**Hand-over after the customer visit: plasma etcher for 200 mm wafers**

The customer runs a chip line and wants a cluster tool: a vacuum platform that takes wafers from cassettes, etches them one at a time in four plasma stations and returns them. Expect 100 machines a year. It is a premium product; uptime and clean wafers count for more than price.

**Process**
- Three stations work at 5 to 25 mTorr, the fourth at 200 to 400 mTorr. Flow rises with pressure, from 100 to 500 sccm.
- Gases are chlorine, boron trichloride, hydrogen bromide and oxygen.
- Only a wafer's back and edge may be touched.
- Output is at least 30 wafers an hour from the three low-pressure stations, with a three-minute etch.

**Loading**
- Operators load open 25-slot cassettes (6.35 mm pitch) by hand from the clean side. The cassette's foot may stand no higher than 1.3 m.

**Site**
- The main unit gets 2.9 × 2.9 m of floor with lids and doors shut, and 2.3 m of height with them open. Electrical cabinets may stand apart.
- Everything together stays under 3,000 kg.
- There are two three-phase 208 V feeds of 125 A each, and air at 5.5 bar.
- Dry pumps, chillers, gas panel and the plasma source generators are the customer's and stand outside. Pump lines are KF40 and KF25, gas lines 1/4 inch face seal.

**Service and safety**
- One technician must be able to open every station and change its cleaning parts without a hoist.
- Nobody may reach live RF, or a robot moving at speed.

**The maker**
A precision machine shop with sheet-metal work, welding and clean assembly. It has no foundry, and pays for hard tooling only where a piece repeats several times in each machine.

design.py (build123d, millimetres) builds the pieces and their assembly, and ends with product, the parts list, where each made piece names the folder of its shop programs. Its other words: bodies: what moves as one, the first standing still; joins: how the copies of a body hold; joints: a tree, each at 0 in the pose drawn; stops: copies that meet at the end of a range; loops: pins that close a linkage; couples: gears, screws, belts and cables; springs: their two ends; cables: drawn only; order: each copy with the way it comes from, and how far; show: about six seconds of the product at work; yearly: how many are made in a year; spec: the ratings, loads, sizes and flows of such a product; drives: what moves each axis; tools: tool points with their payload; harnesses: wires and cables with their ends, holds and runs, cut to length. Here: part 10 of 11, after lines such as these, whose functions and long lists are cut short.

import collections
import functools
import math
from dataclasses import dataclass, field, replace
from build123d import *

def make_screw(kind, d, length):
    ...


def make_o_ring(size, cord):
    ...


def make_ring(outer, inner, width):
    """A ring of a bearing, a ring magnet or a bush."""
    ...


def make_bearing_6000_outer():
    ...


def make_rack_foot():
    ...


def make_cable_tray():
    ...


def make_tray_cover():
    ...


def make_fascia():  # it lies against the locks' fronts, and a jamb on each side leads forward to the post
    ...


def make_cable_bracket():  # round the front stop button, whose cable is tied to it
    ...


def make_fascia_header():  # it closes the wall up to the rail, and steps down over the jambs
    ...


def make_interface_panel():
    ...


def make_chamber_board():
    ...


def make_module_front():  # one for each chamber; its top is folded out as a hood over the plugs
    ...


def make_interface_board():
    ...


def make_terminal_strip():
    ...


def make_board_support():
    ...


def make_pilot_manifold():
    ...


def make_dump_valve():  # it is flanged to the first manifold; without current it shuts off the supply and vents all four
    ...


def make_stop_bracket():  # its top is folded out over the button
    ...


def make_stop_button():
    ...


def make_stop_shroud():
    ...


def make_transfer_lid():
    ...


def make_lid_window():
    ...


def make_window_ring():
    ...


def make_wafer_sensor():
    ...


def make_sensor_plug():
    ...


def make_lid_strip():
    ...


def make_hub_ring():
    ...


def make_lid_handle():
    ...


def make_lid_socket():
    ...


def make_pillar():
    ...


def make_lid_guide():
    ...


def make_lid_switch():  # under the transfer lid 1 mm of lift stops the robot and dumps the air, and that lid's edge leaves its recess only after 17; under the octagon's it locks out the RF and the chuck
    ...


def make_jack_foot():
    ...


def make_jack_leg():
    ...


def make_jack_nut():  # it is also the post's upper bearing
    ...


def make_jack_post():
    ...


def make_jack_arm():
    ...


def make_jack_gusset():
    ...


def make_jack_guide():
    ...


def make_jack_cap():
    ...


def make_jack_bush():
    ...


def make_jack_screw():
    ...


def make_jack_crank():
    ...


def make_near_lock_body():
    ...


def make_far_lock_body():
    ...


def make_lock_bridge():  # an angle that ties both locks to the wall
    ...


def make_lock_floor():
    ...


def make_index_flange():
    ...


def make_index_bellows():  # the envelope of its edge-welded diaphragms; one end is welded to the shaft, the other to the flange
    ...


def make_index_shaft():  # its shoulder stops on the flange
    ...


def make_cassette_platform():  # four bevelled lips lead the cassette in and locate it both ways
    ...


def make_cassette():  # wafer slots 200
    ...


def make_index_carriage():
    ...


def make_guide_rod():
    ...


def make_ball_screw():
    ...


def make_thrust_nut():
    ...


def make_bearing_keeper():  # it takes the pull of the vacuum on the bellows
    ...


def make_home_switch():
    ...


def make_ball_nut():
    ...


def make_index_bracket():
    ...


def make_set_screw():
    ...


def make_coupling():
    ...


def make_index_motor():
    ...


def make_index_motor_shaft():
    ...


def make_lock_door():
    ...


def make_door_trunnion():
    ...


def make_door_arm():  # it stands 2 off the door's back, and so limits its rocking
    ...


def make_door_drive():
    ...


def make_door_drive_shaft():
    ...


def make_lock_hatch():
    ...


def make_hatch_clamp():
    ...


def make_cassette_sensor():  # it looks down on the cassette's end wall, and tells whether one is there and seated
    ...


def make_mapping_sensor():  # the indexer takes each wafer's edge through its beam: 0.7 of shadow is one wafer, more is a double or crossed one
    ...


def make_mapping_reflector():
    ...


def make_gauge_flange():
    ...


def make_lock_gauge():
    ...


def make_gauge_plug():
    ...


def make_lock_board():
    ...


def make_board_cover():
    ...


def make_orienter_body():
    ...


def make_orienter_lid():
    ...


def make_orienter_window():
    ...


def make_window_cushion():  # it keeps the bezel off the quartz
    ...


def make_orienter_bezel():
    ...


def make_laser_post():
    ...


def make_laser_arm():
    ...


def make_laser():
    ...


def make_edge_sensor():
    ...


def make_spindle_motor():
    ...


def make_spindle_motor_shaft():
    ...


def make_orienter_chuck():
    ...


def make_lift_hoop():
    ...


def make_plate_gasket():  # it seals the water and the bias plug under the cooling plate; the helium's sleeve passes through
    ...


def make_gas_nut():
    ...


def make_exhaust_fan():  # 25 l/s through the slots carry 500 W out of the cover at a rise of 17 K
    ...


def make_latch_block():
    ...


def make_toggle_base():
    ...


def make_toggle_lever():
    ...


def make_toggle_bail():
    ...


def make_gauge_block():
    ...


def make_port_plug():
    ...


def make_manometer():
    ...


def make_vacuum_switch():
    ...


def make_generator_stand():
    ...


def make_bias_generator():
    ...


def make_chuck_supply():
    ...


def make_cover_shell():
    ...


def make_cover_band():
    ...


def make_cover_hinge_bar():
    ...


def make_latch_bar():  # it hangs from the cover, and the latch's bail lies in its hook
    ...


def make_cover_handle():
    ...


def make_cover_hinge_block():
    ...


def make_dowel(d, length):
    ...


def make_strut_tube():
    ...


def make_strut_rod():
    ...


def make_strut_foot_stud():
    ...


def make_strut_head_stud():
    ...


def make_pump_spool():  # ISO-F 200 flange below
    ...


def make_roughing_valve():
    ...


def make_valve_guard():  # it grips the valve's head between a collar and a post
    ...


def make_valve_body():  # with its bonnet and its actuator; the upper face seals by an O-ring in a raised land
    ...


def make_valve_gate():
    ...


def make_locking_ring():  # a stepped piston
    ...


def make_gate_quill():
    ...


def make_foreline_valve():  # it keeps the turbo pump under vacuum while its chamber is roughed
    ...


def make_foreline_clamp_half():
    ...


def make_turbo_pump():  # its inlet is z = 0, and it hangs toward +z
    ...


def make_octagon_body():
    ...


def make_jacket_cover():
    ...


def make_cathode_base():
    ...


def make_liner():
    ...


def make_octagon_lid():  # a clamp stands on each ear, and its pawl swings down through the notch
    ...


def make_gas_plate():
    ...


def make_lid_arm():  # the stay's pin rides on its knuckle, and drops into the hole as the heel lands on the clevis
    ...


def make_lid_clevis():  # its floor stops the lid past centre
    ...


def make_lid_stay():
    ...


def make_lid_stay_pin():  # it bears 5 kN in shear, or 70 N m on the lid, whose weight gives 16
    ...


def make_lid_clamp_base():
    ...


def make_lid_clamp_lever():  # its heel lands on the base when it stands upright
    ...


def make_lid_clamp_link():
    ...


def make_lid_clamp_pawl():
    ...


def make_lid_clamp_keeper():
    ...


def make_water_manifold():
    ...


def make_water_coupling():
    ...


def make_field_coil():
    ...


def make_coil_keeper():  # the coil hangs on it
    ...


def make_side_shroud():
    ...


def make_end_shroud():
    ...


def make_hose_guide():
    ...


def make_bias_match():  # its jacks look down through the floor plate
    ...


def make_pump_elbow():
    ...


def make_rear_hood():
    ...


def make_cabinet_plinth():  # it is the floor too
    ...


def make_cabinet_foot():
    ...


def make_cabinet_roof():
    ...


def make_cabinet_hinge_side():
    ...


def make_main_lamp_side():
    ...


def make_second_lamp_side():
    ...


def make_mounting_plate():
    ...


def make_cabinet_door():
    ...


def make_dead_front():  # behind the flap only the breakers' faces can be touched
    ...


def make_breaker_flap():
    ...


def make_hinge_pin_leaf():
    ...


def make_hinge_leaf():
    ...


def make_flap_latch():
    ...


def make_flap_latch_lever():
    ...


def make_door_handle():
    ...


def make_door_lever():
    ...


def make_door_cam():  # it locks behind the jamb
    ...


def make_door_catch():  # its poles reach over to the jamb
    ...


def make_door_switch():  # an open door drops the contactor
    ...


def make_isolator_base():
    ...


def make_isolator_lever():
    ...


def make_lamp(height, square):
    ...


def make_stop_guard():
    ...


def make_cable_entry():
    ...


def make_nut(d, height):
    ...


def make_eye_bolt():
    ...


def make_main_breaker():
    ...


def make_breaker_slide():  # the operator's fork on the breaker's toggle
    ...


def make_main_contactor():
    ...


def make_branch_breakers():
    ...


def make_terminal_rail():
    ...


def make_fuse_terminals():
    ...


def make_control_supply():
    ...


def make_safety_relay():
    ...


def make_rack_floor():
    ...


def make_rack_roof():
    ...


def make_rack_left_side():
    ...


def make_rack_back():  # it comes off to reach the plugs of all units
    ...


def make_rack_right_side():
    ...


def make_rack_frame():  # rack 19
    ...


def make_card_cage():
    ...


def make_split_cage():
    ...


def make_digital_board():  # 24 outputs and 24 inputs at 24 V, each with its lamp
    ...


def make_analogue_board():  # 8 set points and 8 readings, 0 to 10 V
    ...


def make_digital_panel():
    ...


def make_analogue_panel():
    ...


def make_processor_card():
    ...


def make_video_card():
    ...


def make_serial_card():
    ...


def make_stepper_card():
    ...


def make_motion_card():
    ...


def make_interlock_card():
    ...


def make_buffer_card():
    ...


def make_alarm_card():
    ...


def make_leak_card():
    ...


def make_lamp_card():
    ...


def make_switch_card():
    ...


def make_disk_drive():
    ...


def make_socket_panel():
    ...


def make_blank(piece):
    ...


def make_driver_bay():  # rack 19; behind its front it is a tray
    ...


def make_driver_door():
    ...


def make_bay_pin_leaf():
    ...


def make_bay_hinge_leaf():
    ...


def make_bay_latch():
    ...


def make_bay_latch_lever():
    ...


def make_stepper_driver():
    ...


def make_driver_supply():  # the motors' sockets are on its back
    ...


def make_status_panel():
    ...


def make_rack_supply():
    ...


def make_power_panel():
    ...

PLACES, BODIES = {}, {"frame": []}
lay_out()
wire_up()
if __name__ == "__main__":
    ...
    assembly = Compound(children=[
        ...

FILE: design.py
        *[place * make_o_ring((119, 22, 14), 2.5) for place in PLACES["O ring 169.5x2.5"]],  # O ring 169.5x2.5
        *[place * make_screw("Vented screw", 5, 20) for place in PLACES["Vented screw M5x20"]],  # Vented screw M5x20
        *[place * make_o_ring((130, 61, 14), 3) for place in PLACES["O ring 233x3"]],  # O ring 233x3
        *[place * make_screw("Bolt", 8, 25) for place in PLACES["Bolt M8x25"]],  # Bolt M8x25
        *[place * make_valve_body() for place in PLACES["Valve body"]],  # Valve body
        *[place * make_valve_gate() for place in PLACES["Valve gate"]],  # Valve gate
        *[place * make_o_ring(48, 3) for place in PLACES["O ring 45x3"]],  # O ring 45x3
        *[place * make_gate_quill() for place in PLACES["Gate quill"]],  # Gate quill
        *[place * make_pump_spool() for place in PLACES["Pump spool"]],  # Pump spool
        *[place * make_screw("Bolt", 10, 35) for place in PLACES["Bolt M10x35"]],  # Bolt M10x35
        *[place * make_o_ring(225, 3) for place in PLACES["O ring 222x3"]],  # O ring 222x3
        *[place * make_roughing_valve() for place in PLACES["Roughing valve"]],  # Roughing valve
        *[place * make_valve_guard() for place in PLACES["Valve guard"]],  # Valve guard
        *[place * make_turbo_pump() for place in PLACES["Turbo pump"]],  # Turbo pump
        *[place * make_foreline_valve() for place in PLACES["Foreline valve"]],  # Foreline valve
        *[place * make_foreline_clamp_half() for place in PLACES["Foreline clamp half"]],  # Foreline clamp half
        *[place * make_screw("Bolt", 16, 40) for place in PLACES["Bolt M16x40"]],  # Bolt M16x40
        *[place * make_gauge_block() for place in PLACES["Gauge block"]],  # Gauge block
        *[place * make_o_ring(28, 3) for place in PLACES["O ring 25x3"]],  # O ring 25x3
        *[place * make_port_plug() for place in PLACES["Port plug"]],  # Port plug
        *[place * make_manometer() for place in PLACES["Manometer"]],  # Manometer
        *[place * make_vacuum_switch() for place in PLACES["Vacuum switch"]],  # Vacuum switch
        *[place * make_screw("Screw", 6, 25) for place in PLACES["Screw M6x25"]],  # Screw M6x25
        *[place * make_generator_stand() for place in PLACES["Generator stand"]],  # Generator stand
        *[place * make_bias_generator() for place in PLACES["Bias generator"]],  # Bias generator
        *[place * make_chuck_supply() for place in PLACES["Chuck supply"]],  # Chuck supply
        PLACES["Octagon body"][0] * make_octagon_body(),  # Octagon body-1
        PLACES["Jacket cover"][0] * make_jacket_cover(),  # Jacket cover-1
        *[place * make_o_ring(12, 2) for place in PLACES["O ring 10x2"]],  # O ring 10x2
        PLACES["Cathode base"][0] * make_cathode_base(),  # Cathode base-1
        *[place * make_screw("Screw", 8, 35) for place in PLACES["Screw M8x35"]],  # Screw M8x35
        PLACES["O ring 297x3"][0] * make_o_ring(300, 3),  # O ring 297x3-1
        PLACES["Liner"][0] * make_liner(),  # Liner-1
        PLACES["O ring 287x3"][0] * make_o_ring(290, 3),  # O ring 287x3-1
        PLACES["Lid clevis"][0] * make_lid_clevis(),  # Lid clevis-1
        *[place * make_screw("Screw", 6, 20) for place in PLACES["Screw M6x20"]],  # Screw M6x20
        PLACES["Octagon lid"][0] * make_octagon_lid(),  # Octagon lid-1
        PLACES["Gas plate"][0] * make_gas_plate(),  # Gas plate-1
        *[place * make_screw("Vented screw", 4, 16) for place in PLACES["Vented screw M4x16"]],  # Vented screw M4x16
        PLACES["Lid arm"][0] * make_lid_arm(),  # Lid arm-1
        PLACES["Lid pin"][0] * make_dowel(6, 70),  # Lid pin-1
        *[place * make_lid_clamp_base() for place in PLACES["Lid clamp base"]],  # Lid clamp base
        *[place * make_lid_clamp_lever() for place in PLACES["Lid clamp lever"]],  # Lid clamp lever
        *[place * make_field_coil() for place in PLACES["Field coil"]],  # Field coil
        *[place * make_coil_keeper() for place in PLACES["Coil keeper"]],  # Coil keeper
        *[place * make_end_shroud() for place in PLACES["End shroud"]],  # End shroud
        *[place * make_screw("Screw", 6, 65) for place in PLACES["Screw M6x65"]],  # Screw M6x65
        *[place * make_side_shroud() for place in PLACES["Side shroud"]],  # Side shroud
        PLACES["Hose guide"][0] * make_hose_guide(),  # Hose guide-1
        *[place * make_screw("Button screw", 4, 10) for place in PLACES["Button screw M4x10"]],  # Button screw M4x10
        PLACES["Water manifold"][0] * make_water_manifold(),  # Water manifold-1
        *[place * make_screw("Screw", 5, 90) for place in PLACES["Screw M5x90"]],  # Screw M5x90
        *[place * make_water_coupling() for place in PLACES["Water coupling"]],  # Water coupling
        PLACES["O ring 147x3"][0] * make_o_ring((87, 42, 26), 3),  # O ring 147x3-1
        PLACES["Pump elbow"][0] * make_pump_elbow(),  # Pump elbow-1
        PLACES["Bias match"][0] * make_bias_match(),  # Bias match-1
        PLACES["Rear hood"][0] * make_rear_hood(),  # Rear hood-1
        *[place * make_screw("Button screw", 5, 10) for place in PLACES["Button screw M5x10"]],  # Button screw M5x10
        *[place * make_orienter_body() for place in PLACES["Orienter body"]],  # Orienter body
        *[place * make_edge_sensor() for place in PLACES["Edge sensor"]],  # Edge sensor
        *[place * make_lift_hoop() for place in PLACES["Lift hoop"]],  # Lift hoop
        *[place * make_spindle_motor() for place in PLACES["Spindle motor"]],  # Spindle motor
        *[place * make_spindle_motor_shaft() for place in PLACES["Spindle motor shaft"]],  # Spindle motor shaft
        *[place * make_orienter_chuck() for place in PLACES["Orienter chuck"]],  # Orienter chuck
        *[place * make_o_ring((164, 122, 120), 3) for place in PLACES["O ring 296x3"]],  # O ring 296x3
        *[place * make_orienter_lid() for place in PLACES["Orienter lid"]],  # Orienter lid
        *[place * make_screw("Screw", 5, 16) for place in PLACES["Screw M5x16"]],  # Screw M5x16
        *[place * make_orienter_window() for place in PLACES["Orienter window"]],  # Orienter window
        *[place * make_window_cushion() for place in PLACES["Window cushion"]],  # Window cushion
        *[place * make_orienter_bezel() for place in PLACES["Orienter bezel"]],  # Orienter bezel
        *[place * make_screw("Screw", 4, 16) for place in PLACES["Screw M4x16"]],  # Screw M4x16
        *[place * make_laser_post() for place in PLACES["Laser post"]],  # Laser post
        *[place * make_laser_arm() for place in PLACES["Laser arm"]],  # Laser arm
        *[place * make_laser() for place in PLACES["Laser"]],  # Laser
        *[place * make_screw("Screw", 6, 50) for place in PLACES["Screw M6x50"]],  # Screw M6x50
        PLACES["Near lock body"][0] * make_near_lock_body(),  # Near lock body-1
        *[place * make_lock_floor() for place in PLACES["Lock floor"]],  # Lock floor
        *[place * make_o_ring((128, 128, 51), 3) for place in PLACES["O ring 295x3"]],  # O ring 295x3
        *[place * make_index_shaft() for place in PLACES["Index shaft"]],  # Index shaft
        *[place * make_index_bellows() for place in PLACES["Index bellows"]],  # Index bellows
        *[place * make_index_flange() for place in PLACES["Index flange"]],  # Index flange
        *[place * make_screw("Screw", 5, 20) for place in PLACES["Screw M5x20"]],  # Screw M5x20
        *[place * make_cassette_platform() for place in PLACES["Cassette platform"]],  # Cassette platform
        *[place * make_guide_rod() for place in PLACES["Guide rod"]],  # Guide rod
        *[place * make_index_carriage() for place in PLACES["Index carriage"]],  # Index carriage
        *[place * make_ring(32.02, 20.04, 42) for place in PLACES["Linear bush"]],  # Linear bush
        *[place * make_ball_nut() for place in PLACES["Ball nut"]],  # Ball nut
        *[place * make_ball_screw() for place in PLACES["Ball screw"]],  # Ball screw
        *[place * make_index_bracket() for place in PLACES["Index bracket"]],  # Index bracket
        *[place * make_bearing_6000_outer() for place in PLACES["Bearing 6000 outer"]],  # Bearing 6000 outer
        *[place * make_ring(15.1, 10, 8) for place in PLACES["Bearing 6000 inner"]],  # Bearing 6000 inner
        *[place * make_bearing_keeper() for place in PLACES["Bearing keeper"]],  # Bearing keeper
        *[place * make_home_switch() for place in PLACES["Home switch"]],  # Home switch
        *[place * make_thrust_nut() for place in PLACES["Thrust nut"]],  # Thrust nut
        *[place * make_coupling() for place in PLACES["Coupling"]],  # Coupling
        *[place * make_index_motor() for place in PLACES["Index motor"]],  # Index motor
        *[place * make_index_motor_shaft() for place in PLACES["Index motor shaft"]],  # Index motor shaft
        PLACES["Set screw"][0] * make_set_screw(),  # Set screw-1
        *[place * make_cassette() for place in PLACES["Cassette"]],  # Cassette
        *[place * make_screw("Screw", 8, 40) for place in PLACES["Screw M8x40"]],  # Screw M8x40
        *[place * make_door_drive() for place in PLACES["Door drive"]],  # Door drive
        *[place * make_door_drive_shaft() for place in PLACES["Door drive shaft"]],  # Door drive shaft
        *[place * make_lock_door() for place in PLACES["Lock door"]],  # Lock door
        *[place * make_door_arm() for place in PLACES["Door arm"]],  # Door arm
        *[place * make_screw("Screw", 6, 30) for place in PLACES["Screw M6x30"]],  # Screw M6x30
        *[place * make_o_ring(108, 3) for place in PLACES["O ring 105x3"]],  # O ring 105x3
        *[place * make_lock_hatch() for place in PLACES["Lock hatch"]],  # Lock hatch
        *[place * make_hatch_clamp() for place in PLACES["Hatch clamp"]],  # Hatch clamp
        *[place * make_mapping_sensor() for place in PLACES["Mapping sensor"]],  # Mapping sensor
        *[place * make_lock_board() for place in PLACES["Lock board"]],  # Lock board
        *[place * make_pillar() for place in PLACES["Pillar"]],  # Pillar
        *[place * make_board_cover() for place in PLACES["Board cover"]],  # Board cover
        *[place * make_screw("Button screw", 4, 8) for place in PLACES["Button screw M4x8"]],  # Button screw M4x8
        *[place * make_gauge_flange() for place in PLACES["Gauge flange"]],  # Gauge flange
        *[place * make_lock_gauge() for place in PLACES["Lock gauge"]],  # Lock gauge
        *[place * make_gauge_plug() for place in PLACES["Gauge plug"]],  # Gauge plug
        PLACES["Far lock body"][0] * make_far_lock_body(),  # Far lock body-1
        PLACES["Lock bridge"][0] * make_lock_bridge(),  # Lock bridge-1
        PLACES["O ring 725x5"][0] * make_o_ring(730, 5),  # O ring 725x5-1
        PLACES["Lid guide"][0] * make_lid_guide(),  # Lid guide-1
        PLACES["Transfer lid"][0] * make_transfer_lid(),  # Transfer lid-1
        PLACES["O ring 144x3"][0] * make_o_ring(147, 3),  # O ring 144x3-1
        PLACES["Hub ring"][0] * make_hub_ring(),  # Hub ring-1
        *[place * make_screw("Button screw", 4, 12) for place in PLACES["Button screw M4x12"]],  # Button screw M4x12
        *[place * make_lid_window() for place in PLACES["Lid window"]],  # Lid window
        *[place * make_window_ring() for place in PLACES["Window ring"]],  # Window ring
        *[place * make_wafer_sensor() for place in PLACES["Wafer sensor"]],  # Wafer sensor
        *[place * make_sensor_plug() for place in PLACES["Sensor plug"]],  # Sensor plug
        *[place * make_lid_strip() for place in PLACES["Lid strip"]],  # Lid strip
        *[place * make_lid_handle() for place in PLACES["Lid handle"]],  # Lid handle
        *[place * make_lid_socket() for place in PLACES["Lid socket"]],  # Lid socket
        PLACES["Jack foot"][0] * make_jack_foot(),  # Jack foot-1
        PLACES["Jack leg"][0] * make_jack_leg(),  # Jack leg-1
        PLACES["Jack guide"][0] * make_jack_guide(),  # Jack guide-1
        PLACES["Jack nut"][0] * make_jack_nut(),  # Jack nut-1
        PLACES["Jack screw"][0] * make_jack_screw(),  # Jack screw-1
        PLACES["Jack post"][0] * make_jack_post(),  # Jack post-1
        PLACES["Jack gusset"][0] * make_jack_gusset(),  # Jack gusset-1
        PLACES["Jack arm"][0] * make_jack_arm(),  # Jack arm-1
        PLACES["Jack cap"][0] * make_jack_cap(),  # Jack cap-1
        PLACES["Jack bush"][0] * make_jack_bush(),  # Jack bush-1
        PLACES["Jack crank"][0] * make_jack_crank(),  # Jack crank-1
        *[place * make_screw("Screw", 8, 20) for place in PLACES["Screw M8x20"]],  # Screw M8x20
        *[place * make_screw("Screw", 8, 16) for place in PLACES["Screw M8x16"]],  # Screw M8x16
        *[place * make_cover_band() for place in PLACES["Cover band"]],  # Cover band
        *[place * make_cover_shell() for place in PLACES["Cover shell"]],  # Cover shell
        *[place * make_cover_hinge_bar() for place in PLACES["Cover hinge bar"]],  # Cover hinge bar
        *[place * make_latch_bar() for place in PLACES["Latch bar"]],  # Latch bar
        *[place * make_cover_handle() for place in PLACES["Cover handle"]],  # Cover handle
        *[place * make_cover_hinge_block() for place in PLACES["Cover hinge block"]],  # Cover hinge block
        *[place * make_dowel(8, 30) for place in PLACES["Cover pin"]],  # Cover pin
        *[place * make_strut_tube() for place in PLACES["Strut tube"]],  # Strut tube
        *[place * make_strut_rod() for place in PLACES["Strut rod"]],  # Strut rod
        *[place * make_strut_foot_stud() for place in PLACES["Strut foot stud"]],  # Strut foot stud
        *[place * make_strut_head_stud() for place in PLACES["Strut head stud"]],  # Strut head stud
        *[place * make_latch_block() for place in PLACES["Latch block"]],  # Latch block
        *[place * make_toggle_base() for place in PLACES["Toggle base"]],  # Toggle base
        *[place * make_toggle_lever() for place in PLACES["Toggle lever"]],  # Toggle lever
        *[place * make_toggle_bail() for place in PLACES["Toggle bail"]],  # Toggle bail
        PLACES["Stop bracket"][0] * make_stop_bracket(),  # Stop bracket-1
        PLACES["Stop shroud"][0] * make_stop_shroud(),  # Stop shroud-1
        *[place * make_stop_button() for place in PLACES["Stop button"]],  # Stop button
        PLACES["Cable tray"][0] * make_cable_tray(),  # Cable tray-1
        PLACES["Tray cover"][0] * make_tray_cover(),  # Tray cover-1
        PLACES["Interface panel"][0] * make_interface_panel(),  # Interface panel-1
        *[place * make_pilot_manifold() for place in PLACES["Pilot manifold"]],  # Pilot manifold
        *[place * make_board_support() for place in PLACES["Board support"]],  # Board support
        *[place * make_chamber_board() for place in PLACES["Chamber board"]],  # Chamber board

        PLACES["Fascia"][0] * make_fascia(),  # Fascia-1
        PLACES["Cable bracket"][0] * make_cable_bracket(),  # Cable bracket-1
        PLACES["Fascia header"][0] * make_fascia_header(),  # Fascia header-1
        PLACES["Rack floor"][0] * make_rack_floor(),  # Rack floor-1
        PLACES["Rack left side"][0] * make_rack_left_side(),  # Rack left side-1
        PLACES["Rack right side"][0] * make_rack_right_side(),  # Rack right side-1
        PLACES["Rack frame"][0] * make_rack_frame(),  # Rack frame-1
        PLACES["Rack roof"][0] * make_rack_roof(),  # Rack roof-1
        *[place * make_eye_bolt() for place in PLACES["Eye bolt"]],  # Eye bolt
        *[place * make_nut(10, 8.4) for place in PLACES["Eye nut"]],  # Eye nut
        *[place * make_stop_guard() for place in PLACES["Stop guard"]],  # Stop guard
        PLACES["Card cage"][0] * make_card_cage(),  # Card cage-1
        PLACES["Driver bay"][0] * make_driver_bay(),  # Driver bay-1
        PLACES["Status panel"][0] * make_status_panel(),  # Status panel-1
        PLACES["Power panel"][0] * make_power_panel(),  # Power panel-1
        PLACES["Rack supply"][0] * make_rack_supply(),  # Rack supply-1
        *[place * make_cabinet_plinth() for place in PLACES["Cabinet plinth"]],  # Cabinet plinth
        *[place * make_cabinet_hinge_side() for place in PLACES["Cabinet hinge side"]],  # Cabinet hinge side
        PLACES["Main lamp side"][0] * make_main_lamp_side(),  # Main lamp side-1
        *[place * make_mounting_plate() for place in PLACES["Mounting plate"]],  # Mounting plate
        *[place * make_cabinet_roof() for place in PLACES["Cabinet roof"]],  # Cabinet roof
        *[place * make_cabinet_foot() for place in PLACES["Cabinet foot"]],  # Cabinet foot
        *[place * make_door_switch() for place in PLACES["Door switch"]],  # Door switch
        *[place * make_cable_entry() for place in PLACES["Cable entry"]],  # Cable entry
        *[place * make_main_contactor() for place in PLACES["Main contactor"]],  # Main contactor
        *[place * make_branch_breakers() for place in PLACES["Branch breakers"]],  # Branch breakers
        *[place * make_main_breaker() for place in PLACES["Main breaker"]],  # Main breaker
        *[place * make_breaker_slide() for place in PLACES["Breaker slide"]],  # Breaker slide
        *[place * make_terminal_rail() for place in PLACES["Terminal rail"]],  # Terminal rail
        *[place * make_safety_relay() for place in PLACES["Safety relay"]],  # Safety relay
        *[place * make_control_supply() for place in PLACES["Control supply"]],  # Control supply
        *[place * make_fuse_terminals() for place in PLACES["Fuse terminals"]],  # Fuse terminals
        *[place * make_isolator_base() for place in PLACES["Isolator base"]],  # Isolator base
        *[place * make_isolator_lever() for place in PLACES["Isolator lever"]],  # Isolator lever
        *[place * make_cabinet_door() for place in PLACES["Cabinet door"]],  # Cabinet door
        *[place * make_dead_front() for place in PLACES["Dead front"]],  # Dead front
        *[place * make_breaker_flap() for place in PLACES["Breaker flap"]],  # Breaker flap
        *[place * make_hinge_pin_leaf() for place in PLACES["Hinge pin leaf"]],  # Hinge pin leaf
        *[place * make_hinge_leaf() for place in PLACES["Hinge leaf"]],  # Hinge leaf
        *[place * make_flap_latch() for place in PLACES["Flap latch"]],  # Flap latch
        *[place * make_door_handle() for place in PLACES["Door handle"]],  # Door handle
        *[place * make_door_lever() for place in PLACES["Door lever"]],  # Door lever
        *[place * make_door_catch() for place in PLACES["Door catch"]],  # Door catch
        *[place * make_door_cam() for place in PLACES["Door cam"]],  # Door cam
        *[place * make_lamp(18, True) for place in PLACES["Green lamp"]],  # Green lamp
        *[place * make_lamp(14, True) for place in PLACES["Red button"]],  # Red button
        *[place * make_lamp(18, True) for place in PLACES["Amber lamp"]],  # Amber lamp
        *[place * make_lamp(5, False) for place in PLACES["Hole plug"]],  # Hole plug
        PLACES["Second lamp side"][0] * make_second_lamp_side(),  # Second lamp side-1
        *[place * make_o_ring((145, 164, 30), 4) for place in PLACES["O ring 373x4"]],  # O ring 373x4
        *[place * make_screw("Tensile screw", 10, 120) for place in PLACES["Tensile screw M10x120"]],  # Tensile screw M10x120
        *[place * make_screw("Flange bolt", 10, 30) for place in PLACES["Flange bolt M10x30"]],  # Flange bolt M10x30
        *[place * make_screw("Vented screw", 6, 20) for place in PLACES["Vented screw M6x20"]],  # Vented screw M6x20
        PLACES["Rack back"][0] * make_rack_back(),  # Rack back-1
        PLACES["Dump valve"][0] * make_dump_valve(),  # Dump valve-1
        PLACES["Octagon manometer"][0] * make_manometer(),  # Octagon manometer-1
        PLACES["Lid stay pin"][0] * make_lid_stay_pin(),  # Lid stay pin-1
        PLACES["Lid stay"][0] * make_lid_stay(),  # Lid stay-1
        *[place * make_locking_ring() for place in PLACES["Locking ring"]],  # Locking ring
        *[place * make_exhaust_fan() for place in PLACES["Exhaust fan"]],  # Exhaust fan
        *[place * make_plate_gasket() for place in PLACES["Plate gasket"]],  # Plate gasket
        *[place * make_mapping_reflector() for place in PLACES["Mapping reflector"]],  # Mapping reflector
        *[place * make_cassette_sensor() for place in PLACES["Cassette sensor"]],  # Cassette sensor
        *[place * make_door_trunnion() for place in PLACES["Door trunnion"]],  # Door trunnion
        *[place * make_lid_switch() for place in PLACES["Lid switch"]],  # Lid switch
        *[place * make_lid_clamp_link() for place in PLACES["Lid clamp link"]],  # Lid clamp link
        *[place * make_lid_clamp_pawl() for place in PLACES["Lid clamp pawl"]],  # Lid clamp pawl
        *[place * make_lid_clamp_keeper() for place in PLACES["Lid clamp keeper"]],  # Lid clamp keeper
        *[place * make_module_front() for place in PLACES["Module front"]],  # Module front
        *[place * make_interface_board() for place in PLACES["Interface board"]],  # Interface board
        PLACES["Terminal strip"][0] * make_terminal_strip(),  # Terminal strip-1
        *[place * make_screw("Button screw", 5, 12) for place in PLACES["Button screw M5x12"]],  # Button screw M5x12
        *[place * make_rack_foot() for place in PLACES["Rack foot"]],  # Rack foot
        PLACES["Processor card"][0] * make_processor_card(),  # Processor card-1
        *[place * make_blank("Blank panel") for place in PLACES["Blank panel"]],  # Blank panel
        PLACES["Video card"][0] * make_video_card(),  # Video card-1
        PLACES["Serial card"][0] * make_serial_card(),  # Serial card-1
        *[place * make_analogue_panel() for place in PLACES["Analogue panel"]],  # Analogue panel
        *[place * make_analogue_board() for place in PLACES["Analogue board"]],  # Analogue board
        *[place * make_digital_panel() for place in PLACES["Digital panel"]],  # Digital panel
        *[place * make_digital_board() for place in PLACES["Digital board"]],  # Digital board
        PLACES["Stepper card"][0] * make_stepper_card(),  # Stepper card-1
        PLACES["Motion card"][0] * make_motion_card(),  # Motion card-1
        PLACES["Split cage"][0] * make_split_cage(),  # Split cage-1
        PLACES["Socket panel"][0] * make_socket_panel(),  # Socket panel-1
        PLACES["Disk drive"][0] * make_disk_drive(),  # Disk drive-1
        *[place * make_interlock_card() for place in PLACES["Interlock card"]],  # Interlock card
        PLACES["Buffer card"][0] * make_buffer_card(),  # Buffer card-1
        PLACES["Alarm card"][0] * make_alarm_card(),  # Alarm card-1
        PLACES["Leak card"][0] * make_leak_card(),  # Leak card-1
        *[place * make_blank("Short blank") for place in PLACES["Short blank"]],  # Short blank
        PLACES["Lamp card"][0] * make_lamp_card(),  # Lamp card-1
        PLACES["Switch card"][0] * make_switch_card(),  # Switch card-1
        PLACES["Driver supply"][0] * make_driver_supply(),  # Driver supply-1
        *[place * make_stepper_driver() for place in PLACES["Stepper driver"]],  # Stepper driver
        PLACES["Driver door"][0] * make_driver_door(),  # Driver door-1
        PLACES["Bay latch"][0] * make_bay_latch(),  # Bay latch-1
        PLACES["Bay latch lever"][0] * make_bay_latch_lever(),  # Bay latch lever-1
        PLACES["Bay pin leaf"][0] * make_bay_pin_leaf(),  # Bay pin leaf-1
        PLACES["Bay hinge leaf"][0] * make_bay_hinge_leaf(),  # Bay hinge leaf-1
        *[place * make_screw("Button screw", 6, 12) for place in PLACES["Button screw M6x12"]],  # Button screw M6x12
        *[place * make_flap_latch_lever() for place in PLACES["Flap latch lever"]],  # Flap latch lever
        *[place * make_gas_nut() for place in PLACES["Gas nut"]],  # Gas nut
    ])

product = {
    "name": "Cluster tool dry etcher",
    "yearly": 100,
